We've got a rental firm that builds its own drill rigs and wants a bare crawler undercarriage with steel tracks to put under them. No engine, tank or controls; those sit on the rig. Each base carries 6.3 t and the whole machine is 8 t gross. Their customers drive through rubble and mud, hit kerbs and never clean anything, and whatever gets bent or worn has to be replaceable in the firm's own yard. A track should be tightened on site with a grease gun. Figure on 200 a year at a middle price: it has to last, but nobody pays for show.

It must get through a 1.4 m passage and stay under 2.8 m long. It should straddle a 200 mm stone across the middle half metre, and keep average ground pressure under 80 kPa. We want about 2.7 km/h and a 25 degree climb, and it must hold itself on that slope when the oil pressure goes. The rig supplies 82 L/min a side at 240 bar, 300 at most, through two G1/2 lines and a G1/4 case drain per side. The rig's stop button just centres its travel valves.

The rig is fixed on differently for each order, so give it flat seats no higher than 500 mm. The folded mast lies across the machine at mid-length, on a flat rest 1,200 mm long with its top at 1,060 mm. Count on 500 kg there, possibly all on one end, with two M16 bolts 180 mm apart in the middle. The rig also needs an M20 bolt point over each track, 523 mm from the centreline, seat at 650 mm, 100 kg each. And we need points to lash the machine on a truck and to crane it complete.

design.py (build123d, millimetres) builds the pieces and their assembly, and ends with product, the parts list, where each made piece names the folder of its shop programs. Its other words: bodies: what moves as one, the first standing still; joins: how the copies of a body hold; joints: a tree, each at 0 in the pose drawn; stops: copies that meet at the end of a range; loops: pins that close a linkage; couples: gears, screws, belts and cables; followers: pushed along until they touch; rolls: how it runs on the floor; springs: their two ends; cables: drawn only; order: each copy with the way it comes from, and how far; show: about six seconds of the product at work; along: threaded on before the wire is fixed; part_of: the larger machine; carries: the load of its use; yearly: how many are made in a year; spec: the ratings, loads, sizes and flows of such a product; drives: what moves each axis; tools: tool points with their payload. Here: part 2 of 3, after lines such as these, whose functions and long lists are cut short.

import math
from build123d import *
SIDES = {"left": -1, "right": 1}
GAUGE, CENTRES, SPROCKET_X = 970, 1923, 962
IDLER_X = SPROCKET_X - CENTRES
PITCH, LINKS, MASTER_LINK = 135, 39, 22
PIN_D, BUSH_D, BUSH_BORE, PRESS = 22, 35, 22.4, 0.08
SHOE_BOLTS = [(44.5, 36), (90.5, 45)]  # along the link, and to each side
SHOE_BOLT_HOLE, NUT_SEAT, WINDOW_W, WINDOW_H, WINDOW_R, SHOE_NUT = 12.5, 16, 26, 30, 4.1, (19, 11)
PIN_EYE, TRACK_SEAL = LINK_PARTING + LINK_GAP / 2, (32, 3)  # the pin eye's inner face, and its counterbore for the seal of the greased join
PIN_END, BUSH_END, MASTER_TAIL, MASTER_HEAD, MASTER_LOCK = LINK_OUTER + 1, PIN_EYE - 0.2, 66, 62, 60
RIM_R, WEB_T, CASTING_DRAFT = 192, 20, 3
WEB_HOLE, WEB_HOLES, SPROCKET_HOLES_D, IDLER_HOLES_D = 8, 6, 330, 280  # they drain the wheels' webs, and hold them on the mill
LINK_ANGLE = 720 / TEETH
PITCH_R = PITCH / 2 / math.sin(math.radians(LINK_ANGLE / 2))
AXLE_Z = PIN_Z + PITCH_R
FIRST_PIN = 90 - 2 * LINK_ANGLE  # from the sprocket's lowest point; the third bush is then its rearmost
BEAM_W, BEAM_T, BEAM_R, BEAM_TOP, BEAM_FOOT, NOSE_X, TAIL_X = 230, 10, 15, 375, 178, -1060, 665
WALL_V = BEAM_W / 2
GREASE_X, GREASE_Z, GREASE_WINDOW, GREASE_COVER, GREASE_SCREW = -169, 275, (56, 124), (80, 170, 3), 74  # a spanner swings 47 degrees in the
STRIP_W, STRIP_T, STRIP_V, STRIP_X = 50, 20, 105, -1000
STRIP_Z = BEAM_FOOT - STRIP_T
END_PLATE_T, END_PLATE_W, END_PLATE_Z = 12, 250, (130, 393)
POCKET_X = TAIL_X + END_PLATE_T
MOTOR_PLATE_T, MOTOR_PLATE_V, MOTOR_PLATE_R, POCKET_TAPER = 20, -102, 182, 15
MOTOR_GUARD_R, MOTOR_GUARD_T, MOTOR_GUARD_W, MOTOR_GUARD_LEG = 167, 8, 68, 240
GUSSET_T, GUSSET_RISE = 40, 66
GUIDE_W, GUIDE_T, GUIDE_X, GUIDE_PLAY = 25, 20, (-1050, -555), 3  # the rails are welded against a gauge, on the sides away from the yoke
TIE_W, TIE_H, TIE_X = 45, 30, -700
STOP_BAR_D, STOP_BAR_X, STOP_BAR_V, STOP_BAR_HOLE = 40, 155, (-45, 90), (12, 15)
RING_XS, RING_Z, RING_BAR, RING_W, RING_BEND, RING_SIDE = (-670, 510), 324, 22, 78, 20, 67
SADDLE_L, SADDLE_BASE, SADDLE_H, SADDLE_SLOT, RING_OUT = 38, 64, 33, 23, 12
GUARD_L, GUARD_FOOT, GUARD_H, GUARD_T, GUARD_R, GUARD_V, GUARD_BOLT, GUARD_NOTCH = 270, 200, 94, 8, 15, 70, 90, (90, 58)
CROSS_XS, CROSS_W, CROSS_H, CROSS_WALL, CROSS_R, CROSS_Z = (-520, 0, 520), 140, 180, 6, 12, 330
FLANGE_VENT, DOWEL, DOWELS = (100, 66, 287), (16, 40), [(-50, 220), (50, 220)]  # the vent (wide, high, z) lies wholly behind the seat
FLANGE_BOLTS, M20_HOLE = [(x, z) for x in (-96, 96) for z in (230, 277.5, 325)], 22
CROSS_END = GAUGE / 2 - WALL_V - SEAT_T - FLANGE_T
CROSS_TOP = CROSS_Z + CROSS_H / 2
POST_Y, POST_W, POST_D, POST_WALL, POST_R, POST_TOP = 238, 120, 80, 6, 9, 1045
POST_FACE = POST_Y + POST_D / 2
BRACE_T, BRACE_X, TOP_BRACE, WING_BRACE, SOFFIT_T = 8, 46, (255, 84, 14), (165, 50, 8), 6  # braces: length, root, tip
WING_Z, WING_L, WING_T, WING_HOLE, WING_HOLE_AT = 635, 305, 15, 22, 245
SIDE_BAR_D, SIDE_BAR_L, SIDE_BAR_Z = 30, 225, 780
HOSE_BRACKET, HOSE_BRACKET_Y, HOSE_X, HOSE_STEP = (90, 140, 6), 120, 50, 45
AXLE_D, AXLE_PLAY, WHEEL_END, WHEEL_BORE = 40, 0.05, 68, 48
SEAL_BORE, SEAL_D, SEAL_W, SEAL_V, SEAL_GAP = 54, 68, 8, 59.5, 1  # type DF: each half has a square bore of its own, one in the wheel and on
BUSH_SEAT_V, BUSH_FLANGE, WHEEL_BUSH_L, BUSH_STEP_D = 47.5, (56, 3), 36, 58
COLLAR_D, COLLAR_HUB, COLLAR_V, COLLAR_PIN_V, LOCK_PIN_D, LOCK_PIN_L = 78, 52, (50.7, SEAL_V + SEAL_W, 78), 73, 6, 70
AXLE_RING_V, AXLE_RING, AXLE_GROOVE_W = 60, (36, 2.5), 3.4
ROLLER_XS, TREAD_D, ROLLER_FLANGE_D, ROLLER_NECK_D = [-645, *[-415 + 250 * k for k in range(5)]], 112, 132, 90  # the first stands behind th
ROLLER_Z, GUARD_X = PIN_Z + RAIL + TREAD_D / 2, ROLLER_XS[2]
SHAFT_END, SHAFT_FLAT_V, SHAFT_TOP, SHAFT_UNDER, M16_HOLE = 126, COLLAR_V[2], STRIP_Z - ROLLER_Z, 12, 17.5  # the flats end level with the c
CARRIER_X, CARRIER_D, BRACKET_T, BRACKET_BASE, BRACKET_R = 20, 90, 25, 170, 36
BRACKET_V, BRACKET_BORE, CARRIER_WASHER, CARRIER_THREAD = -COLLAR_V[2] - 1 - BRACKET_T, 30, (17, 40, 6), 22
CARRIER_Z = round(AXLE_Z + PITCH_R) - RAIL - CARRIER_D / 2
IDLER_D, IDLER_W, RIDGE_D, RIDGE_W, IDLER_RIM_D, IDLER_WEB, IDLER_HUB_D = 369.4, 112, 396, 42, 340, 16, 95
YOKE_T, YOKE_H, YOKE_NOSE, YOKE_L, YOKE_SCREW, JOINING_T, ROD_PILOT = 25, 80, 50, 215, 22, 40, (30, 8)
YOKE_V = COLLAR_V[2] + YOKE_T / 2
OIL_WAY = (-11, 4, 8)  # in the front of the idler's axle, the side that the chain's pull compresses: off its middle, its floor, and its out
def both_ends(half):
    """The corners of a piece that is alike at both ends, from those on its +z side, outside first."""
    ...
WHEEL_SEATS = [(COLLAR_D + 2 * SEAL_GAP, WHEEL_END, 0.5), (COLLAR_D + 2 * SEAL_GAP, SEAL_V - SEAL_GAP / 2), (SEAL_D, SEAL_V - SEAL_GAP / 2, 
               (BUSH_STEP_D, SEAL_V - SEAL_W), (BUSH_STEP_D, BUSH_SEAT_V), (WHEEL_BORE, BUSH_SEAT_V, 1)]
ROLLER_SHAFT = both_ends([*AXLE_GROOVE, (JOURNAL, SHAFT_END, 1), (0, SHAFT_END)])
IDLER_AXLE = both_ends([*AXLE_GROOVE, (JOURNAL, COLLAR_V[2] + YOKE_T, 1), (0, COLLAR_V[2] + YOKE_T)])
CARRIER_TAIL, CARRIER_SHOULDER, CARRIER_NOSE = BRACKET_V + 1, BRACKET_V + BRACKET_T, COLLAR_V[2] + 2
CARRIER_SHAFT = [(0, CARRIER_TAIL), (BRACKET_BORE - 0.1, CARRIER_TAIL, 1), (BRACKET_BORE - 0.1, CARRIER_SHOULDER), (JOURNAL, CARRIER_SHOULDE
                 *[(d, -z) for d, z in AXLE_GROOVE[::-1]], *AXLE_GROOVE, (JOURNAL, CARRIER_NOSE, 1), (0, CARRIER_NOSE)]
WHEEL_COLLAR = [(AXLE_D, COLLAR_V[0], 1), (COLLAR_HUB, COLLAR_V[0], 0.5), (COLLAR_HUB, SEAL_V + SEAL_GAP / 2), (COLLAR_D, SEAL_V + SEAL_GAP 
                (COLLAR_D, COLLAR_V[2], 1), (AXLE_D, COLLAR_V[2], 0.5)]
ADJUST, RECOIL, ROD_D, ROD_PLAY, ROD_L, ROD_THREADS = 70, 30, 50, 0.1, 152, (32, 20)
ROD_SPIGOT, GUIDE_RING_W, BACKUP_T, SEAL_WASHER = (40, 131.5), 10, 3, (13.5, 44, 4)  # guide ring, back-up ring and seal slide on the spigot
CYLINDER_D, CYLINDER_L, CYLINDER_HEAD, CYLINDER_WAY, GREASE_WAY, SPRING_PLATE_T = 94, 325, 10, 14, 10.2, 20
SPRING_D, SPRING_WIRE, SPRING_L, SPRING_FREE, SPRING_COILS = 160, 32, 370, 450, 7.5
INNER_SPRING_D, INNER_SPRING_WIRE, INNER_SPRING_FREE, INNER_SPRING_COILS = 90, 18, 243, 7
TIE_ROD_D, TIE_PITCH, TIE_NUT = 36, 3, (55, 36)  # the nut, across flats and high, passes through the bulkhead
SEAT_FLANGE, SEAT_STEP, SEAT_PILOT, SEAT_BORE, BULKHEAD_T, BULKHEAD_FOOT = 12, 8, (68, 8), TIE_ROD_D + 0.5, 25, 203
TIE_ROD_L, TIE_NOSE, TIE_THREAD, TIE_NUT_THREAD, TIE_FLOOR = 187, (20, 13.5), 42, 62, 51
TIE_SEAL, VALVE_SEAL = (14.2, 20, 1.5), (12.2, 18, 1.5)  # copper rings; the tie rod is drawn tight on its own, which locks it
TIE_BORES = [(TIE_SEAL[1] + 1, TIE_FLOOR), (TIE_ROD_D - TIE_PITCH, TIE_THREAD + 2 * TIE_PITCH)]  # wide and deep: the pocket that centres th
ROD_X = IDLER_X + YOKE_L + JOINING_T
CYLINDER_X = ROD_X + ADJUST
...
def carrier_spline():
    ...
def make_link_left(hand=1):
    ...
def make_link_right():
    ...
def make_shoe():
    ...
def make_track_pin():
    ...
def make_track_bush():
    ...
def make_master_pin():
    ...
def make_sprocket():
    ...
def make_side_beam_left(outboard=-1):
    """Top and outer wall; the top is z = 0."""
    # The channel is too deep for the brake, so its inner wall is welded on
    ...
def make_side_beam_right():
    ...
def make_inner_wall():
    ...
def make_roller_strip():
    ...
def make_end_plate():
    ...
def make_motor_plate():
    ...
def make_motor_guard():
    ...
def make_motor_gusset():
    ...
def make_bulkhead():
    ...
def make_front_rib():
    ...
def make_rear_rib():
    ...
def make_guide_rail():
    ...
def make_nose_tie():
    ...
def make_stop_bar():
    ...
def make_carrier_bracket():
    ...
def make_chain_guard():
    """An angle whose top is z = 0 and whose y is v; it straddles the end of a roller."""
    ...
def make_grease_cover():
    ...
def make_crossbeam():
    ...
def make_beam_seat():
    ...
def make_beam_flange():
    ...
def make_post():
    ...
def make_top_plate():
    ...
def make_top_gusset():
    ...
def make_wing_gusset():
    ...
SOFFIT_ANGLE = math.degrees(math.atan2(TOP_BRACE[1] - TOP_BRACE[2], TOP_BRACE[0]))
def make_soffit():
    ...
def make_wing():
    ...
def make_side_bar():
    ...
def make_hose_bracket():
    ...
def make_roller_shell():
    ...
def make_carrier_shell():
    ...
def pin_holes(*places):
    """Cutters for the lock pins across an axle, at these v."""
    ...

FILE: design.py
def make_roller_shaft():
    with BuildPart() as shaft:
        revolve(half_section(ROLLER_SHAFT), Axis.Z)
        with Locations(*[(0, y, way * (SHAFT_FLAT_V + AXLE_D)) for y in (SHAFT_TOP + AXLE_D / 2, -SHAFT_UNDER - AXLE_D / 2) for way in (-1, 1)]):
            Box(AXLE_D, AXLE_D, 2 * AXLE_D, mode=Mode.SUBTRACT)
        with Locations(*[Pos(0, 0, way * STRIP_V) * Rot(90, 0, 0) for way in (-1, 1)]):
            Hole(M16_HOLE / 2)
        add(pin_holes(-COLLAR_PIN_V, COLLAR_PIN_V), mode=Mode.SUBTRACT)
    return shaft.part


def blind_hole(d, depth):
    """Cutter for a drilled hole that runs down from z = 0."""
    return turned([(0, 0), (d, 0), (d, -depth), (0, -depth - 0.3 * d)])


def blind_thread(size, pitch, depth):
    """Cutter for a tapped hole that runs down from z = 0; the drill goes three pitches deeper."""
    drilled, core = depth + 3 * pitch, round(size - pitch, 1)
    return turned([(0, 0), (size, 0), (size, -depth), (core, -depth), (core, -drilled), (0, -drilled - 0.3 * core)])


def make_carrier_shaft():
    with BuildPart() as shaft:
        revolve(half_section(CARRIER_SHAFT), Axis.Z)
        add(Pos(0, 0, CARRIER_TAIL) * Rot(180, 0, 0) * blind_thread(16, 2, CARRIER_THREAD), mode=Mode.SUBTRACT)
        add(pin_holes(-COLLAR_PIN_V, COLLAR_PIN_V), mode=Mode.SUBTRACT)
    return shaft.part


def make_wheel_collar():
    with BuildPart() as collar:
        revolve(half_section(WHEEL_COLLAR), Axis.Z)
        add(Pos(0, 0, SEAL_V) * ring(COLLAR_HUB, SEAL_D, SEAL_W), mode=Mode.SUBTRACT)
        chamfer(collar.edges().filter_by(GeomType.CIRCLE).filter_by(lambda e: abs(e.radius - SEAL_D / 2) < 0.01).sort_by(Axis.Z)[0], 0.5)
        add(pin_holes(COLLAR_PIN_V), mode=Mode.SUBTRACT)
    return collar.part


def idler_recess():
    """Corners of the idler as cast between rim and hub, on its +z side."""
    lean = 2 * math.tan(math.radians(CASTING_DRAFT))
    return [(IDLER_RIM_D, IDLER_W / 2), (IDLER_RIM_D - lean * (IDLER_W - IDLER_WEB) / 2, IDLER_WEB / 2, -12),
            (IDLER_HUB_D + lean * (WHEEL_END - IDLER_WEB / 2), IDLER_WEB / 2, -12), (IDLER_HUB_D, WHEEL_END)]


def make_idler():
    with BuildPart() as wheel:
        revolve(half_section(both_ends([(RIDGE_D, RIDGE_W / 2, 3), (IDLER_D, RIDGE_W / 2), (IDLER_D, IDLER_W / 2), *idler_recess(), *WHEEL_SEATS])), Axis.Z)
        with Locations(*circle_of(IDLER_HOLES_D, WEB_HOLES)):
            Hole(WEB_HOLE / 2)
    return wheel.part


def make_idler_axle():
    end = COLLAR_V[2] + YOKE_T
    with BuildPart() as axle:
        revolve(half_section(IDLER_AXLE), Axis.Z)
        add(pin_holes(-YOKE_V, -COLLAR_PIN_V, COLLAR_PIN_V, YOKE_V), mode=Mode.SUBTRACT)
        with Locations((OIL_WAY[0], 0, end)):
            add(blind_thread(10, 1.5, 12), mode=Mode.SUBTRACT)  # oil plug
            add(blind_hole(8.5, end - OIL_WAY[1]), mode=Mode.SUBTRACT)
        with BuildSketch(Plane.YZ.offset(OIL_WAY[0])), Locations((0, OIL_WAY[2])):
            Circle(2.5)
        extrude(amount=-AXLE_D, mode=Mode.SUBTRACT)
    return axle.part


def yoke_outline():
    with BuildSketch() as outline:
        with Locations((-YOKE_NOSE, 0)):
            Rectangle(YOKE_NOSE + YOKE_L, YOKE_H, align=(Align.MIN, Align.CENTER))
        chamfer(outline.vertices().group_by(Axis.X)[0], 8)
    return outline.sketch


def make_yoke():
    with BuildPart() as yoke:
        extrude(yoke_outline(), YOKE_T / 2, both=True)
        Hole(AXLE_D / 2)
        add(pin_holes(0), mode=Mode.SUBTRACT)
        with Locations(*[Pos(YOKE_L, way * YOKE_SCREW) * Rot(0, 90, 0) for way in (-1, 1)]):
            add(blind_thread(12, 1.75, 24), mode=Mode.SUBTRACT)
    return yoke.part


JOINING_SCREWS = [(a * YOKE_V, b * YOKE_SCREW) for a in (-1, 1) for b in (-1, 1)]


def make_joining_plate():
    with BuildPart() as plate:
        Box(2 * YOKE_V + YOKE_T, YOKE_H, JOINING_T, align=DOWN)
        CounterBoreHole(M16_HOLE / 2, ROD_PILOT[0] / 2, ROD_PILOT[1] + 0.5)
        with Locations(*JOINING_SCREWS):
            Hole(6.75)
    return plate.part


# ---- Tensioner
def make_piston_rod():
    with BuildPart() as rod:
        revolve(half_section(PISTON_ROD), Axis.Z)
        add(Pos(0, 0, -ROD_PILOT[1]) * Rot(180, 0, 0) * blind_thread(16, 2, ROD_THREADS[0]), mode=Mode.SUBTRACT)
        add(Pos(0, 0, ROD_L) * blind_thread(12, 1.75, ROD_THREADS[1]), mode=Mode.SUBTRACT)
    return rod.part


def make_grease_cylinder():
    with BuildPart() as cylinder:
        revolve(half_section(CYLINDER), Axis.Z)
        with Locations((0, 0, CYLINDER_L)):
            Cylinder(TIE_ROD_D / 2, TIE_THREAD, align=DOWN, mode=Mode.SUBTRACT)  # M36 x 3
            for d, depth in TIE_BORES:
                Cylinder(d / 2, depth, align=DOWN, mode=Mode.SUBTRACT)
    return cylinder.part


EAR_HOLES = [(a * YOKE_V, b * YOKE_H / 4) for a in (-1, 1) for b in (-1, 1)]  # they hold the spring plate on the mill


def make_spring_plate():
    with BuildPart() as plate:  # its ears run between the guide rails
        with BuildSketch():
            Circle(SPRING_D / 2)
            RectangleRounded(2 * YOKE_V + YOKE_T, YOKE_H, 5)
        extrude(amount=SPRING_PLATE_T)
        Hole(CYLINDER_D / 2)
        with Locations(*EAR_HOLES):
            Hole(WEB_HOLE / 2)
    return plate.part


def make_recoil_spring():
    return ring(SPRING_D - 2 * SPRING_WIRE, SPRING_D, SPRING_L)


def make_inner_recoil_spring():
    return ring(INNER_SPRING_D - 2 * INNER_SPRING_WIRE, INNER_SPRING_D, INNER_SPRING_L)


def make_spring_seat():
    return turned(SPRING_SEAT)


def make_tie_rod():
    with BuildPart() as rod:
        revolve(half_section(TIE_ROD), Axis.Z)
        with Locations((0, 0, TIE_ROD_L)):
            Hole(6, 18)  # M12, for the grease valve
    return rod.part


# ---- Travel drive
SLOW_PLACES, FAST_PLACES = [polar(SLOW_R, a) for a in SLOW_ANGLES], [polar(FAST_R, a) for a in FAST_ANGLES]


def make_hub():
    """The motor's case, with the slow planets' four trunnions cast on its nose."""
    (r0, v0), (r1, v1), bore = BRAKE_OIL
    trunnion = turned(TRUNNION)
    with BuildPart() as hub:
        revolve(half_section(HUB), Axis.Z)
        with Locations(*circle_of(FRAME_PCD, DRIVE_BOLTS, 180 / DRIVE_BOLTS)):
            Hole(7)  # M14
        with BuildPart(mode=Mode.SUBTRACT):
            with Locations((0, 0, HUB_NOSE)):
                Cylinder(HUB_PILOT_D / 2, SLEEVE_L, align=UP)
            with Locations(*SLOW_PLACES):
                add(trunnion, mode=Mode.SUBTRACT)
        with Locations(*[(x, y, HOLDER_V) for x, y in SLOW_PLACES]):
            add(blind_thread(8, 1.25, TRUNNION_THREAD), mode=Mode.SUBTRACT)
        with Locations(*[Pos(x, y, HUB_BACK) * Rot(180, 0, 0) for x, y in circle_of(HEAD_PCD, HEAD_BOLTS, 180 / HEAD_BOLTS)]):
            add(blind_thread(10, 1.5, HEAD_THREAD), mode=Mode.SUBTRACT)
        with Locations(*[(x, y, BRAKE_V) for x, y in circle_of(BRAKE_PIN_PCD, 3)], (-HEAD_PCD / 2, 0, HUB_BACK)):
            Cylinder(BRAKE_PIN[0] / 2, BRAKE_PIN[1], align=UP, mode=Mode.SUBTRACT)
        with Locations((SWASH_PIN[0], 0, HUB_FLOOR)):
            Cylinder(4, SWASH_PIN[1], align=UP, mode=Mode.SUBTRACT)
        with Locations((r0, 0, v0)):
            Cylinder(PORT_SEAT[0] / 2, PORT_SEAT[1], align=UP, mode=Mode.SUBTRACT)
        with Locations(Plane((r0, 0, v0), z_dir=(r1 - r0, 0, v1 - v0))):
            Cylinder(bore / 2, 2 * math.hypot(r1 - r0, v1 - v0), mode=Mode.SUBTRACT)
    return hub.part


def make_seal_cup():
    return turned(SEAL_CUP)  # pressed on the hub with sealant


def make_ring_housing():
    with BuildPart() as housing:
        revolve(half_section(HOUSING), Axis.Z)
        extrude(Pos(0, 0, GEAR_V) * ring_teeth(), GEAR_END - GEAR_V, dir=(0, 0, 1), mode=Mode.SUBTRACT)
        with Locations(*circle_of(SPROCKET_PCD, DRIVE_BOLTS)):
            Hole(7)  # M14
        with Locations(*[(x, y, HOUSING_END) for x, y in circle_of(COVER_PCD, DRIVE_BOLTS, 180 / DRIVE_BOLTS)]):
            add(blind_thread(8, 1.25, COVER_THREAD), mode=Mode.SUBTRACT)
    return housing.part

def make_drive_cover():
    with BuildPart() as cover:
        revolve(half_section(COVER), Axis.Z)
        with Locations(*[(x, y, HOUSING_END + COVER_T) for x, y in circle_of(COVER_PCD, DRIVE_BOLTS, 180 / DRIVE_BOLTS)]):
            CounterBoreHole(4.5, 7, COVER_SINK)
        with Locations(*circle_of(2 * PLUG_R, 2, 90)):
            Hole(7)  # M14 x 1.5 fill and drain plugs
    return cover.part


NUT_LOCKS = circle_of(SPANNER_PCD, 2, 45)


def make_ring_nut():
    with BuildPart() as nut:  # M160 x 2
        revolve(half_section(RING_NUT), Axis.Z)
        with Locations(*[(x, y, NUT_T) for x, y in circle_of(SPANNER_PCD, 4)]):
            add(blind_hole(6, 8), mode=Mode.SUBTRACT)
        with Locations(*NUT_LOCKS):
            Hole(2.5)  # M5; these screws bear on the inner ring and jam the nut's thread
    return nut.part


def make_bearing_spacer():
    return turned(SPACER)


def gear(blank, teeth, shift, start, end):
    with BuildPart() as wheel:
        revolve(half_section(blank), Axis.Z)
        with BuildSketch(Plane.XY.offset(start)):
            Circle(TIP_D[teeth])
            add(involute(teeth, shift, TIP_D[teeth] / 2 + 0.1), mode=Mode.SUBTRACT)
        extrude(amount=end - start, mode=Mode.SUBTRACT)
    return wheel.part


def make_fast_sun():
    with BuildPart() as sun:
        add(gear(FAST_SUN, FAST_SUN_Z, SHIFT, FAST_V + END_PLAY, COVER_IN))
        with BuildSketch(Plane.XY.offset(SUN_HEX_V[0])):
            Circle(SUN_SHAFT_D)
            RegularPolygon(SUN_HEX / 2, 6, major_radius=False, mode=Mode.SUBTRACT)
        extrude(amount=SUN_HEX_V[1] - SUN_HEX_V[0], mode=Mode.SUBTRACT)
    return sun.part


def make_slow_sun():
    return gear(SLOW_SUN, SLOW_SUN_Z, SHIFT, HUB_NOSE, FAST_V)


def make_fast_planet():
    return gear(planet_blank(FAST_PLANET_Z, FAST_CAGE, FAST_W), FAST_PLANET_Z, -SHIFT, 0, FAST_W)


def make_slow_planet():
    return gear(planet_blank(SLOW_PLANET_Z, SLOW_CAGE, SLOW_W), SLOW_PLANET_Z, -SHIFT, 0, SLOW_W)


def make_fast_planet_pin():
    return turned(PLANET_PIN)


def make_planet_sleeve():
    return turned(SLEEVE)


def make_holder_plate():
    """Ties the trunnions' ends, and keeps sleeves and planets on them."""
    with BuildPart() as plate:
        Cylinder(HOLDER_D / 2, HOLDER_T, align=UP)
        Hole(HOLDER_BORE / 2)
        with Locations(*[(x, y, HOLDER_T) for x, y in SLOW_PLACES]):
            CounterSinkHole(4.5, HOLDER_SINK / 2, counter_sink_angle=90)
    return plate.part


CARRIER_OIL_HOLES = circle_of(2 * FAST_R, len(FAST_ANGLES), 60)


def make_planet_carrier():
    with BuildPart() as carrier:
        revolve(half_section(CARRIER), Axis.Z)
        extrude(carrier_spline(), CARRIER_T, dir=(0, 0, 1), mode=Mode.SUBTRACT)
        with Locations(*FAST_PLACES):
            Hole(PIN_SEAT_D / 2)
        with Locations(*CARRIER_OIL_HOLES):
            Hole(WEB_HOLE / 2)
    return carrier.part


def make_brake_piston():
    with BuildPart() as piston:
        revolve(half_section(BRAKE_PISTON), Axis.Z)
        with Locations(*[(x, y, BRAKE_BACK) for x, y in circle_of(BRAKE_SPRING_PCD, BRAKE_SPRINGS)]):
            Cylinder(BRAKE_POCKET[0] / 2, BRAKE_POCKET[1], align=UP, mode=Mode.SUBTRACT)
        with BuildSketch(Plane.YZ.offset(BRAKE_SPRING_PCD / 2)), Locations((0, BRAKE_STEP_V)):
            Circle(BRAKE_BLEED / 2)
        extrude(amount=(BRAKE_BORES[1] - BRAKE_SPRING_PCD) / 2, mode=Mode.SUBTRACT)
    return piston.part


# ---- Bought parts
def ring(bore, outside, width, edge=0):
    ends = (edge,) if edge else ()
    return turned([(bore, 0, *ends), (outside, 0, *ends), (outside, width, *ends), (bore, width, *ends)])


def rod(d, length, edge=0.5):
    return turned([(0, 0), (d, 0, edge), (d, length, edge), (0, length)])


def o_ring(bore, cord):
    with BuildPart() as seal:
        Torus((bore + cord) / 2, cord / 2)
    return seal.part


def hexagon(across):
    return Face(Wire.make_polygon(circle_of(across / math.cos(math.radians(30)), 6)))


def hex_bolt(d, length):
    across, high = {8: (13, 5.3), 12: (18, 7.5), 14: (21, 8.8), 16: (24, 10), 20: (30, 12.5)}[d]
    with BuildPart() as bolt:
        extrude(hexagon(across), high)
        Cylinder(d / 2, length, align=DOWN)
    return bolt.part


def hex_nut(d, across, high):
    with BuildPart() as nut:
        extrude(hexagon(across), high)
        Hole(d / 2)
    return nut.part


def make_shoe_nut():
    with BuildPart() as nut:  # square, so that the link's window keeps it from turning
        Box(SHOE_NUT[0], *SHOE_NUT, align=DOWN)
        chamfer(nut.edges().group_by(Axis.Z)[-1], 1)
        Hole(6)
    return nut.part


def socket_screw(d, length, head, high, key):
    with BuildPart() as screw:
        revolve(half_section([(0, -length), (d, -length), (d, 0), (head, 0), (head, high, 0.1 * high), (0, high)]), Axis.Z)
        extrude(Pos(0, 0, high) * hexagon(key), -0.55 * d, mode=Mode.SUBTRACT)
    return screw.part


def countersunk_screw(d, length, key):
    with BuildPart() as screw:
        revolve(half_section([(0, -length), (d, -length), (d, -0.62 * d), (2.24 * d, 0), (0, 0)]), Axis.Z)
        extrude(hexagon(key), -0.4 * d, mode=Mode.SUBTRACT)
    return screw.part


def set_screw(d, length, key):
    with BuildPart() as screw:
        Cylinder(d / 2, length, align=DOWN)
        extrude(hexagon(key), -0.4 * length, mode=Mode.SUBTRACT)
    return screw.part


def make_lifting_ring():
    """A closed forging, which hangs from its straight top."""
    half, low = RING_W / 2, -RING_BEND - RING_SIDE
    with BuildPart() as loop:
        with BuildLine(Plane.XZ) as path:
            FilletPolyline((-half, low), (-half, 0), (half, 0), (half, low), radius=RING_BEND)
            ThreePointArc((half, low), (0, low - half), (-half, low))
        with BuildSketch(Plane(path.wire() @ 0, z_dir=path.wire() % 0)):
            Circle(RING_BAR / 2)
        sweep(path=path.wire())
    return loop.part


def make_ring_saddle():
    with BuildPart() as saddle:
        with BuildSketch() as outline:
            Polygon((-SADDLE_BASE / 2, 0), (SADDLE_BASE / 2, 0), (SADDLE_BASE / 2, 8), (14, SADDLE_H), (-14, SADDLE_H), (-SADDLE_BASE / 2, 8), align=None)
            fillet(outline.vertices().group_by(Axis.Y)[-1], 16)
            SlotCenterToCenter(2 * RING_OUT, SADDLE_SLOT, rotation=90, mode=Mode.SUBTRACT)
        extrude(amount=SADDLE_L / 2, both=True)
    return saddle.part


def face_ring(bore, seat, width):
    """One of a face seal's two like iron rings; its lapped face is z = 0, and its seat's floor is z = width."""
    return turned([(bore, 0), (seat - 1, 0), (seat - 1, 2.5), (bore + 3, 2.5), (bore + 3, width - 1), (bore, width - 1)])


def load_ring(bore, seat, width):
    """The rubber cone that carries a face ring, seals it in its seat and presses it on the other."""
    squeeze = 0.07 * width
    rim, floor = seat + 2 * squeeze, width + squeeze
    return turned([(bore + 3, 2.5), (bore + 7, 2.5), (rim, width - 2.5), (rim, floor), (seat - 4, floor), (bore + 3, 5)])


def make_track_seal():
    d, depth = TRACK_SEAL  # its lip presses on the end of the bush
    return turned([(PIN_D + 1, PIN_EYE + depth), (d + 0.2, PIN_EYE + depth), (d + 0.2, PIN_EYE + 0.5), (d - 2, BUSH_END - 0.5), (d - 5, BUSH_END - 0.5), (PIN_D + 1, PIN_EYE + 1)])


def make_wheel_bush():
    top, bore = BUSH_SEAT_V + BUSH_FLANGE[1], AXLE_D + 0.08  # as fitted
    return turned([(bore, top - WHEEL_BUSH_L), (WHEEL_BORE + PRESS, top - WHEEL_BUSH_L, 0.5), (WHEEL_BORE + PRESS, BUSH_SEAT_V), (BUSH_FLANGE[0], BUSH_SEAT_V), (BUSH_FLANGE[0], top), (bore, top)])


def make_snap_ring():
    with BuildPart() as clip:
        add(ring(SNAP_GROOVE_D - 10, SNAP_GROOVE_D, SNAP_T))
        Box(MAIN_BEARING[1], 24, 2 * SNAP_T, align=(Align.MIN, Align.CENTER, Align.CENTER), mode=Mode.SUBTRACT)
    return clip.part


def make_grease_valve():
    with BuildPart() as valve:
        Cylinder(6, 14, align=DOWN)
        extrude(hexagon(22), 16)
        Cylinder(5, 22, align=UP)
        add(Pos(0, 0, 22) * rod(16, 3))  # button head, DIN 3404: the gun's coupler slides on from any side
    return valve.part


def swash_face(x):
    return SWASH_V - x * math.tan(math.radians(SWASH_ANGLE))


def make_swash_plate():
    with BuildPart() as plate:
        add(Pos(0, 0, BARREL_V[1]) * ring(44, CHAMBER_D - 0.1, HUB_FLOOR - BARREL_V[1], 0.5))
        split(bisect_by=Plane((0, 0, SWASH_V), z_dir=(math.tan(math.radians(SWASH_ANGLE)), 0, 1)))
        with Locations((SWASH_PIN[0], 0, HUB_FLOOR)):
            Cylinder(4, SWASH_PIN[1] - 1, align=UP)
    return plate.part


BARREL_KEYS = circle_of(BARREL_D, PISTONS, 180 / PISTONS)


def make_cylinder_block():
    with BuildPart() as block:
        revolve(half_section([(0, HUB_BACK - 14), (20, HUB_BACK - 14), (20, REAR_SHOULDER), (25, REAR_SHOULDER), (25, BARREL_V[0]), (BARREL_D, BARREL_V[0]), (BARREL_D, BARREL_V[1]), (36, BARREL_V[1]),
                              (36, HUB_FLOOR), (30, HUB_FLOOR), (30, SUN_HEX_V[1] - 1), (0, SUN_HEX_V[1] - 1)]), Axis.Z)
        with Locations(*[(x, y, BARREL_V[1]) for x, y in circle_of(PISTON_PCD, PISTONS)]):
            Cylinder(PISTON_D / 2 + 0.02, PISTON_BORE_L, align=DOWN, mode=Mode.SUBTRACT)
            Hole(4)
        with Locations(*BARREL_KEYS):
            Hole(BARREL_KEY_D / 2)
        extrude(Pos(0, 0, SUN_HEX_V[0] - END_PLAY) * hexagon(SUN_HEX + 0.1), SUN_HEX_V[1], mode=Mode.SUBTRACT)
    return block.part


def make_motor_piston():
    with BuildPart() as piston:  # its origin is the middle of its ball
        Sphere(PISTON_BALL / 2)
        Cylinder(PISTON_NECK[0] / 2, PISTON_NECK[1], align=DOWN)
        with Locations((0, 0, -PISTON_NECK[1])):
            Cylinder(PISTON_D / 2, PISTON_L - PISTON_NECK[1], align=DOWN)
    return piston.part


def make_slipper_set():
    """Its origin lies on the motor's axis, in the plane of the pistons' balls."""
    floor, inner, outer = PISTON_BALL / 2, PISTON_PCD - PISTON_BALL - 0.05, PISTON_PCD / math.cos(math.radians(SWASH_ANGLE)) + PISTON_BALL + 0.05
    return turned([(48, floor + SLIPPER_SOLE), (96, floor + SLIPPER_SOLE), (96, -1), (outer, -1), (outer, floor), (inner, floor), (inner, -1), (48, -1)])


def kidney_ports():
    with BuildSketch() as ports:
        for start in (20, 200):
            SlotArc(Edge.make_circle(PISTON_PCD / 2, start_angle=start, end_angle=start + 140), 8)
    return ports.sketch


def make_valve_plate():
    with BuildPart() as plate:
        add(Pos(0, 0, HUB_BACK) * ring(40, BARREL_D - 6, BARREL_V[0] - HUB_BACK))
        extrude(Pos(0, 0, HUB_BACK) * kidney_ports(), BARREL_V[0] - HUB_BACK, dir=(0, 0, 1), mode=Mode.SUBTRACT)
        with Locations((PISTON_PCD / 2, 0, HUB_BACK)):
            Cylinder(3, 6, align=DOWN)  # dowel
    return plate.part


def make_friction_disc():
    with BuildPart() as disc:
        with BuildSketch():
            Circle(BRAKE_PIN_PCD / 2 - 5)
            Circle(BARREL_D / 2 + 0.1, mode=Mode.SUBTRACT)
            with Locations(*BARREL_KEYS):
                Circle(BARREL_KEY_D / 2 - 0.1)
        extrude(amount=DISC_T)
    return disc.part


def make_brake_plate():
    with BuildPart() as plate:
        add(ring(CHAMBER_D, BRAKE_BORES[0] - 1.5, DISC_T))
        with Locations(*circle_of(BRAKE_PIN_PCD, 3)):
            Hole(4.1)
    return plate.part


PORTS = [(-PORT_STEP, G_HALF), (0, G_QUARTER), (PORT_STEP, G_HALF)]


def make_valve_head():
    """A spigot centres it in the brake's bore, and a dowel clocks it."""
    back, pilot, (inner, outer, floor) = HUB_BACK - HEAD_T, BRAKE_BORES[1] - 0.04, HEAD_GROOVE
    with BuildPart() as head:
        revolve(half_section([(0, back), (HUB_PILOT_D - 1, back, 2), (HUB_PILOT_D - 1, HUB_BACK), (outer, HUB_BACK), (outer, floor), (inner, floor), (inner, HUB_BACK),
                              (pilot, HUB_BACK), (pilot, HUB_BACK + HEAD_SPIGOT[1], 0.5), (HEAD_SPIGOT[0], HUB_BACK + HEAD_SPIGOT[1]), (HEAD_SPIGOT[0], HUB_BACK),
                              (47, HUB_BACK), (47, HUB_BACK - 14), (38, HUB_BACK - 14), (38, HUB_BACK - 16), (0, HUB_BACK - 16)]), Axis.Z)
        with BuildSketch(Plane.XY.offset(back)):
            RectangleRounded(*HEAD_BLOCK[:2], 4)
        extrude(amount=-HEAD_BLOCK[2])
        extrude(Plane.XZ * Pos(0, PORT_V) * hexagon(27), HEAD_BLOCK[1] / 2 + 16, both=True)  # caps of the counterbalance spool
        with Locations(*[Pos(x, y, back - HEAD_BLOCK[2]) * Rot(180, 0, 0) for x in (-30, 30) for y in (-40, 40)]):
            Cylinder(8, 3, align=UP)  # plugs of the check and shuttle valves
        extrude(Plane((HEAD_BLOCK[0] / 2, 0, PORT_V), z_dir=(1, 0, 0)) * hexagon(22), 24)  # the brake's reducing valve
        with Locations(*[Pos(x, y, back) * Rot(180, 0, 0) for x, y in circle_of(HEAD_PCD, HEAD_BOLTS, 180 / HEAD_BOLTS)]):
            Cylinder(8.5, 10, align=DOWN, mode=Mode.SUBTRACT)
            Cylinder(5.5, HEAD_T, align=DOWN, mode=Mode.SUBTRACT)
        for y, (d, _) in PORTS:
            with Locations(Pos(-HEAD_BLOCK[0] / 2, y, PORT_V) * Rot(0, 90, 0)):
                Cylinder(d / 2, 28, align=UP, mode=Mode.SUBTRACT)
        with Locations((PISTON_PCD / 2, 0, HUB_BACK)):
            Cylinder(3, 7, align=DOWN, mode=Mode.SUBTRACT)
        extrude(Pos(0, 0, HUB_BACK) * kidney_ports(), 12, dir=(0, 0, -1), mode=Mode.SUBTRACT)
        with Locations((-HEAD_PCD / 2, 0, HUB_BACK)):
            Cylinder(HEAD_DOWEL_HOLE / 2, HEAD_DOWEL_L - BRAKE_PIN[1] + 1, align=DOWN, mode=Mode.SUBTRACT)
        with Locations((BRAKE_OIL[0][0], 0, HUB_BACK)):
            Cylinder(BRAKE_OIL[2] / 2, 12, align=DOWN, mode=Mode.SUBTRACT)
    return head.part


HOSE_END_L, HOSE_THREAD_L = 50, 24
HOSE_SIZES = {G_HALF: ("Work", 27, 21), G_QUARTER: ("Drain", 19, 14)}  # name, spanner, hose


def hose_end(thread):
    _, across, hose = HOSE_SIZES[thread]
    with BuildPart() as end:
        Cylinder(thread[0] / 2, HOSE_THREAD_L, align=DOWN)
        extrude(hexagon(across), 14)
        Cylinder(hose / 2 + 2, HOSE_END_L, align=UP)
        Hole(0.3 * hose)
    return end.part


# ---- The chain's way round the wheels
def on_path(s, centres):
    """The place of a pin s mm along its path, counted from the sprocket's lowest point, rearward and up."""
    halves, s = divmod(s, math.pi * PITCH_R + centres)
    angle, way = min(s / PITCH_R, math.pi), -1 if halves % 2 else 1
    x = centres / 2 + PITCH_R * math.sin(angle) - max(s - math.pi * PITCH_R, 0)
    return SPROCKET_X - centres / 2 + way * x, AXLE_Z - way * PITCH_R * math.cos(angle)


def chain(turn=0):
    """Each link's bush and heading once the sprocket has turned so far forward. The chain's slack, 0.3 mm, lies at the idler."""
    centres = CENTRES
    for _ in range(4):
        run = [PITCH_R * math.radians(FIRST_PIN + turn)]
        for _ in range(LINKS):
            s = run[-1] + PITCH
            for _ in range(6):
                s += PITCH - math.dist(on_path(s, centres), on_path(run[-1], centres))
            run.append(s)
        pins = [on_path(s, centres) for s in run]
        centres = (run[-1] - run[0]) / 2 - math.pi * PITCH_R
    return [(a, math.degrees(math.atan2(b[1] - a[1], b[0] - a[0]))) for a, b in zip(pins, pins[1:])]


def bends(turn=0):
    """How far each link is bent against the one before it; the first, against the sprocket."""
    headings = [FIRST_PIN + turn + LINK_ANGLE / 2] + [heading for _, heading in chain(turn)]
    return [(b - a + 180) % 360 - 180 for a, b in zip(headings, headings[1:])]


# ---- Places
def y_of(side, v=0):
    return side * (GAUGE / 2 + v)


def upright(x, y, z):
    """A sketch's x and y along the machine and up; its z runs toward -y."""
    return Pos(x, y, z) * Rot(90, 0, 0)


def plate_at(side, v, thickness, x, z):
    return upright(x, max(y_of(side, v), y_of(side, v + thickness)), z)


def facing(way, x, y, z=CROSS_Z):
    """A sketch's y up, and its z that way along y."""
    return Location(Plane((x, y, z), x_dir=(-way, 0, 0), z_dir=(0, way, 0)))


def outward(side, x, z, v=0):
    return Location(Plane((x, y_of(side, v), z), x_dir=(1, 0, 0), z_dir=(0, side, 0)))


def in_corner(side, x):
    """A sketch's x outward and y up, from the corner inside a side frame's outer wall and top."""
    return Location(Plane((x, y_of(side, WALL_V - BEAM_T), BEAM_TOP - BEAM_T), x_dir=(0, side, 0), z_dir=(side, 0, 0)))


def rearward(side, x, z=AXLE_Z):
    return Location(Plane((x, y_of(side), z), x_dir=(0, -side, 0), z_dir=(1, 0, 0)))


def in_drives(*places):
    return [outward(side, SPROCKET_X, AXLE_Z) * place for side in BOTH for place in places]


def at_v(v):
    return Pos(0, 0, v)


def planets_at(radius, angles, teeth, *vs):
    """Each planet turned so that its teeth mesh with sun and ring."""
    return in_drives(*[Pos(*polar(radius, a), v) * Rot(0, 0, a * (1 - RING / teeth) + 180 / teeth) for a in angles for v in vs])


def slow_at(*vs):
    return planets_at(SLOW_R, SLOW_ANGLES, SLOW_PLANET_Z, *vs)


def fast_at(v):
    return planets_at(FAST_R, FAST_ANGLES, FAST_PLANET_Z, v)


def bolt_circle(diameter, count, v, start=0, inboard=False):
    return in_drives(*[Pos(x, y, v) * Rot(180 * inboard, 0, 0) for x, y in circle_of(diameter, count, start)])


BOTH, WAYS, FLIP, ACROSS = tuple(SIDES.values()), (-1, 1), Rot(0, 180, 0), Rot(-90, 0, 0)
CHAIN = chain()
LINK_PLACES = [Pos(x, y_of(side), z) * Rot(0, -heading, 0) * Rot(180, 0, 0) for side in BOTH for (x, z), heading in CHAIN]
MASTERS = [k * LINKS + MASTER_LINK for k in range(len(BOTH))]
MASTER_PLACES = [LINK_PLACES[k] * Pos(PITCH, 0, 0) * Rot(90 * side, 0, 0) for k, side in zip(MASTERS, BOTH)]
SHOE_BOLT_PLACES = [place * Pos(x, way * y, 0) for place in LINK_PLACES for way in WAYS for x, y in SHOE_BOLTS]
ROLLERS = [upright(x, y_of(side), ROLLER_Z) for side in BOTH for x in ROLLER_XS]
CARRIERS = [outward(side, CARRIER_X, CARRIER_Z) for side in BOTH]
IDLERS = [upright(IDLER_X, y_of(side), AXLE_Z) for side in BOTH]
WHEEL_ENDS = [wheel * end for wheel in ROLLERS + CARRIERS + IDLERS for end in (Pos(), FLIP)]
RING_PLACES = [Pos(x, y_of(side, WALL_V + RING_OUT), RING_Z) for side in BOTH for x in RING_XS]
FLANGE_BOLT_PLACES = [Pos(x + dx, side * CROSS_END, z) * Rot(90 * side, 0, 0) for side in BOTH for x in CROSS_XS for dx, z in FLANGE_BOLTS]
SIDEWAYS = [Rot(0, 0, 90 * side) for side in BOTH]  # x points outward
PISTON_PLACES = in_drives(*[Pos(x, y, swash_face(x) + BALL_V) for x, y in circle_of(PISTON_PCD, PISTONS)])
SLOW_V = HUB_NOSE + SLEEVE_FLANGE[1] + END_PLAY
BRAKE_SPRING_PLACES = bolt_circle(BRAKE_SPRING_PCD, BRAKE_SPRINGS, HUB_BACK)
# Both ends of each hose: in the valve head, and in the bracket behind the rear crossbeam
HOSES = [(thread, Location(Plane((SPROCKET_X - HEAD_BLOCK[0] / 2, y_of(side, PORT_V), AXLE_Z + step), x_dir=(0, 1, 0), z_dir=(-1, 0, 0))),
          Pos(CROSS_XS[-1] + CROSS_W / 2 + HOSE_X, side * (HOSE_BRACKET_Y + HOSE_BRACKET[2] / 2), CROSS_Z + step / PORT_STEP * HOSE_STEP) * Rot(-90 * side, 0, 0))
         for side in BOTH for step, thread in PORTS]

if __name__ == "__main__":
    link_left, link_right, shoe, track_bush, track_pin, master_pin = make_link_left(), make_link_right(), make_shoe(), make_track_bush(), make_track_pin(), make_master_pin()
    strip, end_plate, motor_plate, motor_guard, motor_gusset = make_roller_strip(), make_end_plate(), make_motor_plate(), make_motor_guard(), make_motor_gusset()
    bulkhead, guide_rail, nose_tie, stop_bar, carrier_bracket = make_bulkhead(), make_guide_rail(), make_nose_tie(), make_stop_bar(), make_carrier_bracket()
    lifting_ring, saddle, chain_guard, grease_cover = make_lifting_ring(), make_ring_saddle(), make_chain_guard(), make_grease_cover()
    crossbeam, beam_seat, beam_flange, post, top_gusset, wing_gusset = make_crossbeam(), make_beam_seat(), make_beam_flange(), make_post(), make_top_gusset(), make_wing_gusset()
    inner_wall, soffit, wing, hose_bracket = make_inner_wall(), make_soffit(), make_wing(), make_hose_bracket()
    front_rib, rear_rib = make_front_rib(), make_rear_rib()
    roller_shell, roller_shaft, carrier_shell, carrier_shaft, collar = make_roller_shell(), make_roller_shaft(), make_carrier_shell(), make_carrier_shaft(), make_wheel_collar()
    idler, idler_axle, yoke, joining_plate = make_idler(), make_idler_axle(), make_yoke(), make_joining_plate()
    piston_rod, cylinder, spring_plate, spring, spring_seat, tie_rod = make_piston_rod(), make_grease_cylinder(), make_spring_plate(), make_recoil_spring(), make_spring_seat(), make_tie_rod()
    hub, housing, sprocket, cover, ring_nut, spacer, brake_piston = make_hub(), make_ring_housing(), make_sprocket(), make_drive_cover(), make_ring_nut(), make_bearing_spacer(), make_brake_piston()
    fast_sun, slow_sun, fast_planet, slow_planet, planet_carrier = make_fast_sun(), make_slow_sun(), make_fast_planet(), make_slow_planet(), make_planet_carrier()
    fast_pin, planet_sleeve, holder_plate, seal_cup, inner_spring = make_fast_planet_pin(), make_planet_sleeve(), make_holder_plate(), make_seal_cup(), make_inner_recoil_spring()

    wheel_bush, wheel_face_ring, wheel_load_ring = make_wheel_bush(), face_ring(SEAL_BORE, SEAL_D, SEAL_W), load_ring(SEAL_BORE, SEAL_D, SEAL_W)
    track_seal, flange_dowel, slipper_set, holder_screw = make_track_seal(), rod(DOWEL[0] + 0.02, DOWEL[1], 1.6), make_slipper_set(), countersunk_screw(8, 20, 5)
    axle_ring, lock_pin, master_lock, oil_plug = o_ring(*AXLE_RING), rod(LOCK_PIN_D, LOCK_PIN_L), rod(4, 30), set_screw(10, 10, 5)
    shoe_bolt, shoe_nut, roller_bolt, guard_bolt, flange_bolt, flange_washer = hex_bolt(12, 35), make_shoe_nut(), hex_bolt(16, 45), hex_bolt(16, 25), hex_bolt(20, 45), ring(21, 37, 3)
    carrier_bolt, carrier_washer, grease_screw, yoke_screw, rod_bolt = hex_bolt(16, 25), ring(*CARRIER_WASHER), hex_bolt(8, 12), hex_bolt(12, 60), hex_bolt(16, 60)
    rod_seal, rod_wiper, tie_nut, grease_valve = ring(ROD_SPIGOT[0], ROD_D + 1.2, 7, 0.5), ring(ROD_D - ROD_PLAY, 60.3, 7, 0.5), hex_nut(TIE_ROD_D, *TIE_NUT), make_grease_valve()
    backup_ring, guide_ring, seal_washer, seal_screw = ring(ROD_SPIGOT[0], ROD_D - 0.04, BACKUP_T), ring(ROD_SPIGOT[0], ROD_D - 0.04, GUIDE_RING_W), ring(*SEAL_WASHER), hex_bolt(12, 20)
    tie_seal, valve_seal, port_ring, lock_screw = ring(*TIE_SEAL), ring(*VALVE_SEAL), o_ring(*PORT_RING), set_screw(5, LOCK_SCREW_L, 2.5)
    main_inner, main_outer, snap_ring = ring(MAIN_BEARING[0], 176, MAIN_BEARING[2], 0.6), ring(177, *MAIN_BEARING[1:], 0.6), make_snap_ring()
    drive_face_ring, drive_load_ring, head_dowel = face_ring(*DRIVE_SEAL), load_ring(*DRIVE_SEAL), rod(BRAKE_PIN[0] + 0.02, HEAD_DOWEL_L, 0.8)
    front_inner, front_outer = ring(FRONT_BEARING[0], 41, FRONT_BEARING[2], 0.5), ring(41.6, *FRONT_BEARING[1:], 0.5)

    rear_inner, rear_outer, shaft_seal = ring(20, 28.6, 14), ring(29.2, 47, 14), ring(FRONT_BEARING[0], SHAFT_SEAL[0] + 0.3, SHAFT_SEAL[1], 0.5)
    swash_plate, cylinder_block, motor_piston, valve_plate, valve_head = make_swash_plate(), make_cylinder_block(), make_motor_piston(), make_valve_plate(), make_valve_head()
    friction_disc, brake_plate, brake_pin, brake_spring = make_friction_disc(), make_brake_plate(), rod(BRAKE_PIN[0] + 0.02, BRAKE_PIN_L, 0.8), ring(BRAKE_SPRING_D - 2 * BRAKE_SPRING_WIRE, BRAKE_SPRING_D, BRAKE_SPRING_L)
    small_brake_ring, large_brake_ring, head_ring, cover_ring = o_ring(141, 3), o_ring(155, 3), o_ring(*HEAD_RING), o_ring(195, 3)
    fast_needles, slow_needles, thrust_washer, slow_washer = ring(*FAST_CAGE), ring(*SLOW_CAGE), ring(FAST_CAGE[0] + 0.1, PIN_HEAD[0], THRUST_T), ring(SLOW_CAGE[0] + 0.1, SLOW_WASHER_D, THRUST_T)
    frame_bolt, sprocket_screw, cover_screw, head_screw = hex_bolt(14, 40), socket_screw(14, 40, 21, 14, 12), socket_screw(8, 20, 13, 8, 6), socket_screw(10, 25, 16, 10, 8)
    gear_plug, hose_ends = socket_screw(14, 12, 19, 3, 6), {thread: hose_end(thread) for thread in HOSE_SIZES}
    hose_nuts = {thread: hex_nut(thread[0], across, 8) for thread, (_, across, _) in HOSE_SIZES.items()}

    assembly = Compound(children=[
        Pos(0, y_of(-1), BEAM_TOP) * make_side_beam_left(),  # Side beam left-1
        Pos(0, y_of(1), BEAM_TOP) * make_side_beam_right(),  # Side beam right-1
        *[plate_at(side, -WALL_V, BEAM_T, 0, 0) * inner_wall for side in BOTH],  # Inner wall
        *[Pos(0, y_of(side, way * STRIP_V), STRIP_Z) * strip for side in BOTH for way in WAYS],  # Roller strip
        *[rearward(side, TAIL_X, sum(END_PLATE_Z) / 2) * end_plate for side in BOTH],  # End plate
        *[place * motor_plate for place in in_drives(at_v(MOTOR_PLATE_V))],  # Motor plate
        *[place * motor_guard for place in in_drives(at_v(MOTOR_PLATE_V - MOTOR_GUARD_W))],  # Motor guard
        *[Pos(POCKET_X, y_of(side, MOTOR_PLATE_V + MOTOR_PLATE_T), AXLE_Z + way * (GUSSET_RISE + GUSSET_T / 2)) * Rot(90 - 90 * side, 0, 0) * motor_gusset for side in BOTH for way in WAYS],  # Motor gusset
        *[Pos(BULKHEAD_X, y_of(side), AXLE_Z) * Location(Plane.YZ) * bulkhead for side in BOTH],  # Bulkhead
        *[Pos(sum(GUIDE_X) / 2, y_of(side, a * (WALL_V - BEAM_T - GUIDE_W / 2)), AXLE_Z + b * (YOKE_H + GUIDE_PLAY + GUIDE_T) / 2) * guide_rail for side in BOTH for a in WAYS for b in WAYS],  # Guide rail
        *[in_corner(side, RING_XS[0]) * front_rib for side in BOTH],  # Front rib
        *[in_corner(side, RING_XS[1]) * rear_rib for side in BOTH],  # Rear rib
        *[Pos(TIE_X + TIE_W / 2, y_of(side), BEAM_TOP + TIE_H / 2) * nose_tie for side in BOTH],  # Nose tie
        *[outward(side, STOP_BAR_X, BEAM_TOP + STOP_BAR_D / 2, STOP_BAR_V[0]) * stop_bar for side in BOTH],  # Stop bar
        *[plate_at(side, BRACKET_V, BRACKET_T, CARRIER_X, CARRIER_Z) * carrier_bracket for side in BOTH],  # Carrier bracket
        *[place * lifting_ring for place in RING_PLACES],  # Lifting ring
        *[Location(Plane((x, y_of(side, WALL_V), RING_Z), x_dir=(0, 0, 1), z_dir=(-side, 0, 0))) * saddle for side in BOTH for x in RING_XS],  # Ring saddle
        *[Pos(GUARD_X, y_of(side), STRIP_Z) * Rot(0, 0, turn) * chain_guard for side in BOTH for turn in (0, 180)],  # Chain guard
        *[Pos(GUARD_X + a * GUARD_BOLT, y_of(side, b * STRIP_V), STRIP_Z - GUARD_T) * FLIP * guard_bolt for side in BOTH for a in WAYS for b in WAYS],  # Guard bolt
        *[outward(side, GREASE_X, GREASE_Z, -WALL_V - GREASE_COVER[2]) * grease_cover for side in BOTH],  # Grease cover
        *[outward(side, GREASE_X, GREASE_Z + way * GREASE_SCREW, -WALL_V - GREASE_COVER[2]) * FLIP * grease_screw for side in BOTH for way in WAYS],  # Grease cover screw
        *[facing(-side, x, y_of(side, -WALL_V)) * beam_seat for side in BOTH for x in CROSS_XS],  # Beam seat
        *[facing(-side, x + dx, y_of(side, -WALL_V), z) * flange_dowel for side in BOTH for x in CROSS_XS for dx, z in DOWELS],  # Flange dowel
        *[facing(side, x, side * CROSS_END) * beam_flange for side in BOTH for x in CROSS_XS],  # Beam flange
        *[upright(x, 0, CROSS_Z) * crossbeam for x in CROSS_XS],  # Crossbeam
        *[place * flange_washer for place in FLANGE_BOLT_PLACES],  # Flange washer
        *[place * at_v(3) * flange_bolt for place in FLANGE_BOLT_PLACES],  # Flange bolt
        *[Pos(0, side * POST_Y, CROSS_TOP) * post for side in BOTH],  # Post
        Pos(0, 0, POST_TOP) * make_top_plate(),  # Top plate-1
        *[turn * upright(POST_FACE, way * BRACE_X, POST_TOP) * top_gusset for turn in SIDEWAYS for way in WAYS],  # Top gusset
        *[turn * Pos(POST_FACE, 0, POST_TOP - TOP_BRACE[1]) * Rot(0, -SOFFIT_ANGLE, 0) * soffit for turn in SIDEWAYS],  # Soffit
        *[turn * Pos(POST_FACE, 0, WING_Z) * wing for turn in SIDEWAYS],  # Wing
        *[turn * upright(POST_FACE, way * BRACE_X, WING_Z) * wing_gusset for turn in SIDEWAYS for way in WAYS],  # Wing gusset
        Pos(POST_W / 2, POST_Y, SIDE_BAR_Z) * Rot(0, 90, 0) * make_side_bar(),  # Side bar-1
        *[upright(CROSS_XS[-1] + CROSS_W / 2, side * HOSE_BRACKET_Y, CROSS_Z) * hose_bracket for side in BOTH],  # Hose bracket

        *[place * roller_shell for place in ROLLERS],  # Roller shell
        *[place * roller_shaft for place in ROLLERS],  # Roller shaft
        *[place * Pos(0, -SHAFT_UNDER, way * STRIP_V) * Rot(90, 0, 0) * roller_bolt for place in ROLLERS for way in WAYS],  # Roller bolt
        *[place * carrier_shell for place in CARRIERS],  # Carrier shell
        *[place * carrier_shaft for place in CARRIERS],  # Carrier shaft
        *[place * at_v(BRACKET_V) * FLIP * carrier_washer for place in CARRIERS],  # Carrier washer
        *[place * at_v(BRACKET_V - CARRIER_WASHER[2]) * FLIP * carrier_bolt for place in CARRIERS],  # Carrier bolt
        *[place * idler for place in IDLERS],  # Idler
        *[place * idler_axle for place in IDLERS],  # Idler axle
        *[place * wheel_bush for place in WHEEL_ENDS],  # Wheel bush
        *[place * at_v(SEAL_V) * FLIP * wheel_face_ring for place in WHEEL_ENDS],  # Wheel seal running half
        *[place * at_v(SEAL_V) * wheel_face_ring for place in WHEEL_ENDS],  # Wheel seal fixed half
        *[place * at_v(SEAL_V) * turn * wheel_load_ring for place in WHEEL_ENDS for turn in (FLIP, Pos())],  # Wheel seal load ring
        *[place * collar for place in WHEEL_ENDS],  # Wheel collar
        *[place * at_v(AXLE_RING_V) * axle_ring for place in WHEEL_ENDS],  # Axle O-ring
        *[place * Pos(0, -LOCK_PIN_L / 2, COLLAR_PIN_V) * ACROSS * lock_pin for place in WHEEL_ENDS],  # Lock pin
        *[place * Pos(0, -LOCK_PIN_L / 2, way * YOKE_V) * ACROSS * lock_pin for place in IDLERS for way in WAYS],  # Lock pin
        *[place * Pos(CARRIER_D / 2 - 2, 0, 0) * Rot(0, 90, 0) * oil_plug for place in ROLLERS + CARRIERS],  # Oil plug
        *[place * Pos(OIL_WAY[0], 0, YOKE_V + YOKE_T / 2) * oil_plug for place in IDLERS],  # Oil plug
        *[place * at_v(way * YOKE_V) * yoke for place in IDLERS for way in WAYS],  # Yoke
        *[rearward(side, ROD_X) * joining_plate for side in BOTH],  # Joining plate
        *[rearward(side, ROD_X) * Pos(x, y) * yoke_screw for side in BOTH for x, y in JOINING_SCREWS],  # Yoke screw
        *[rearward(side, ROD_X) * piston_rod for side in BOTH],  # Piston rod
        *[rearward(side, ROD_X - JOINING_T) * FLIP * rod_bolt for side in BOTH],  # Rod bolt
        *[rearward(side, ROD_X + ROD_SPIGOT[1] + GUIDE_RING_W + BACKUP_T) * rod_seal for side in BOTH],  # Rod seal
        *[rearward(side, ROD_X + ROD_SPIGOT[1] + GUIDE_RING_W) * backup_ring for side in BOTH],  # Rod back-up ring
        *[rearward(side, ROD_X + ROD_SPIGOT[1]) * guide_ring for side in BOTH],  # Rod guide ring
        *[rearward(side, ROD_X + ROD_L) * seal_washer for side in BOTH],  # Rod seal washer
        *[rearward(side, ROD_X + ROD_L + SEAL_WASHER[2]) * seal_screw for side in BOTH],  # Rod seal screw
        *[rearward(side, CYLINDER_X) * cylinder for side in BOTH],  # Grease cylinder
        *[rearward(side, CYLINDER_X) * rod_wiper for side in BOTH],  # Rod wiper
        *[rearward(side, CYLINDER_X + CYLINDER_HEAD) * spring_plate for side in BOTH],  # Spring plate
        *[rearward(side, SPRING_X) * spring for side in BOTH],  # Recoil spring
        *[rearward(side, INNER_SPRING_X) * inner_spring for side in BOTH],  # Inner recoil spring
        *[rearward(side, SPRING_X + SPRING_L) * spring_seat for side in BOTH],  # Spring seat
        *[rearward(side, TIE_ROD_X - TIE_SEAL[2]) * tie_seal for side in BOTH],  # Tie rod seal
        *[rearward(side, TIE_ROD_X) * tie_rod for side in BOTH],  # Tie rod
        *[rearward(side, BULKHEAD_X + SEAT_PILOT[1]) * tie_nut for side in BOTH],  # Tie rod nut
        *[rearward(side, TIE_ROD_X + TIE_ROD_L) * valve_seal for side in BOTH],  # Grease valve seal
        *[rearward(side, TIE_ROD_X + TIE_ROD_L + VALVE_SEAL[2]) * grease_valve for side in BOTH],  # Grease valve

        *[place * hub for place in in_drives(Pos())],  # Hub
        *[place * frame_bolt for place in bolt_circle(FRAME_PCD, DRIVE_BOLTS, MOTOR_PLATE_V, 180 / DRIVE_BOLTS, inboard=True)],  # Hub bolt
        *[place * shaft_seal for place in in_drives(at_v(SHAFT_SEAL_V))],  # Shaft seal
        *[place * front_inner for place in in_drives(at_v(HUB_FLOOR))],  # Front bearing inner ring
        *[place * front_outer for place in in_drives(at_v(HUB_FLOOR))],  # Front bearing outer ring
        *[place * rear_inner for place in in_drives(at_v(REAR_SHOULDER - 14))],  # Rear bearing inner ring
        *[place * rear_outer for place in in_drives(at_v(HUB_BACK - 14))],  # Rear bearing outer ring
        *[place * swash_plate for place in in_drives(Pos())],  # Swash plate
        *[place * slipper_set for place in in_drives(at_v(SWASH_V + BALL_V) * Rot(0, SWASH_ANGLE, 0))],  # Slipper set
        *[place * cylinder_block for place in in_drives(Pos())],  # Cylinder block
        *[place * motor_piston for place in PISTON_PLACES],  # Motor piston
        *[place * valve_plate for place in in_drives(Pos())],  # Valve plate
        *[place * brake_pin for place in bolt_circle(BRAKE_PIN_PCD, 3, BRAKE_V + BRAKE_PIN[1] - BRAKE_PIN_L)],  # Brake pin
        *[place * brake_plate for place in in_drives(*[at_v(BRAKE_V - (2 * k + 1) * DISC_T) for k in range(DISCS + 1)])],  # Brake plate
        *[place * friction_disc for place in in_drives(*[at_v(BRAKE_V - (2 * k + 2) * DISC_T) for k in range(DISCS)])],  # Friction disc
        *[place * brake_piston for place in in_drives(Pos())],  # Brake piston
        *[place * small_brake_ring for place in in_drives(at_v(BRAKE_RING_VS[0]))],  # Small brake O-ring
        *[place * large_brake_ring for place in in_drives(at_v(BRAKE_RING_VS[1]))],  # Large brake O-ring
        *[place * brake_spring for place in BRAKE_SPRING_PLACES],  # Brake spring
        *[place * port_ring for place in in_drives(Pos(BRAKE_OIL[0][0], 0, HUB_BACK + PORT_SEAT[1] / 2))],  # Brake port O-ring
        *[place * valve_head for place in in_drives(Pos())],  # Valve head
        *[place * head_dowel for place in in_drives(Pos(-HEAD_PCD / 2, 0, HUB_BACK + BRAKE_PIN[1] - HEAD_DOWEL_L))],  # Head dowel
        *[place * head_ring for place in in_drives(at_v(HUB_BACK - 0.75))],  # Head O-ring
        *[place * head_screw for place in bolt_circle(HEAD_PCD, HEAD_BOLTS, HUB_BACK - 10, 180 / HEAD_BOLTS, inboard=True)],  # Head screw
        *[place * seal_cup for place in in_drives(Pos())],  # Seal cup
        *[place * drive_face_ring for place in in_drives(at_v(DRIVE_SEAL_V) * FLIP)],  # Drive seal fixed half
        *[place * drive_face_ring for place in in_drives(at_v(DRIVE_SEAL_V))],  # Drive seal running half
        *[place * turn * drive_load_ring for place in in_drives(at_v(DRIVE_SEAL_V)) for turn in (Pos(), FLIP)],  # Drive seal load ring
        *[place * main_inner for place in in_drives(at_v(BEARING_V), at_v(SNAP_V + SNAP_T))],  # Main bearing inner ring
        *[place * main_outer for place in in_drives(at_v(BEARING_V), at_v(SNAP_V + SNAP_T))],  # Main bearing outer ring
        *[place * snap_ring for place in in_drives(at_v(SNAP_V))],  # Snap ring
        *[place * spacer for place in in_drives(at_v(SNAP_V))],  # Bearing spacer
        *[place * ring_nut for place in in_drives(at_v(NUT_V))],  # Ring nut
        *[place * lock_screw for place in in_drives(*[Pos(x, y, NUT_V + LOCK_SCREW_L) for x, y in NUT_LOCKS])],  # Nut lock screw
        *[place * housing for place in in_drives(Pos())],  # Ring housing
        *[place * planet_sleeve for place in slow_at(HUB_NOSE)],  # Planet sleeve
        *[place * slow_planet for place in slow_at(SLOW_V)],  # Slow planet
        *[place * slow_needles for place in slow_at(SLOW_V + SLOW_W / 2 - SLOW_CAGE[2], SLOW_V + SLOW_W / 2)],  # Slow needle cage
        *[place * slow_washer for place in slow_at(HOLDER_V - THRUST_T)],  # Slow thrust washer
        *[place * holder_plate for place in in_drives(at_v(HOLDER_V))],  # Holder plate
        *[place * holder_screw for place in slow_at(HOLDER_V + HOLDER_T)],  # Holder screw
        *[place * slow_sun for place in in_drives(Pos())],  # Slow sun
        *[place * planet_carrier for place in in_drives(at_v(CARRIER_V))],  # Planet carrier
        *[place * thrust_washer for place in fast_at(FAST_V)],  # Thrust washer
        *[place * fast_planet for place in fast_at(FAST_V + THRUST_T + END_PLAY)],  # Fast planet
        *[place * fast_needles for place in fast_at(FAST_V + THRUST_T + END_PLAY)],  # Fast needle cage
        *[place * fast_pin for place in fast_at(FAST_V)],  # Fast planet pin
        *[place * fast_sun for place in in_drives(Pos())],  # Fast sun
        *[place * cover for place in in_drives(Pos())],  # Drive cover
        *[place * cover_ring for place in in_drives(at_v(COVER_RING_V))],  # Cover O-ring
        *[place * cover_screw for place in bolt_circle(COVER_PCD, DRIVE_BOLTS, HOUSING_END + COVER_T - COVER_SINK, 180 / DRIVE_BOLTS)],  # Cover screw
        *[place * gear_plug for place in bolt_circle(2 * PLUG_R, 2, HOUSING_END + COVER_T, 90)],  # Gear oil plug
        *[place * sprocket for place in in_drives(Pos())],  # Sprocket
        *[place * sprocket_screw for place in bolt_circle(SPROCKET_PCD, DRIVE_BOLTS, WEB_T / 2)],  # Sprocket screw
        *[place * hose_ends[thread] for thread, *ends in HOSES if thread == G_HALF for place in ends],  # Work hose end
        *[place * hose_ends[thread] for thread, *ends in HOSES if thread == G_QUARTER for place in ends],  # Drain hose end
        *[place * at_v(-HOSE_BRACKET[2] - 8) * hose_nuts[thread] for thread, _, place in HOSES if thread == G_HALF],  # Work hose nut
        *[place * at_v(-HOSE_BRACKET[2] - 8) * hose_nuts[thread] for thread, _, place in HOSES if thread == G_QUARTER],  # Drain hose nut

        *[place * link_left for place in LINK_PLACES],  # Link left
        *[place * link_right for place in LINK_PLACES],  # Link right
        *[place * ACROSS * track_bush for place in LINK_PLACES],  # Track bush
        *[place * Pos(PITCH, 0, 0) * Rot(90 * way, 0, 0) * track_seal for place in LINK_PLACES for way in WAYS],  # Track seal
        *[place * Pos(PITCH, 0, 0) * ACROSS * track_pin for k, place in enumerate(LINK_PLACES) if k not in MASTERS],  # Track pin
        *[place * master_pin for place in MASTER_PLACES],  # Master pin
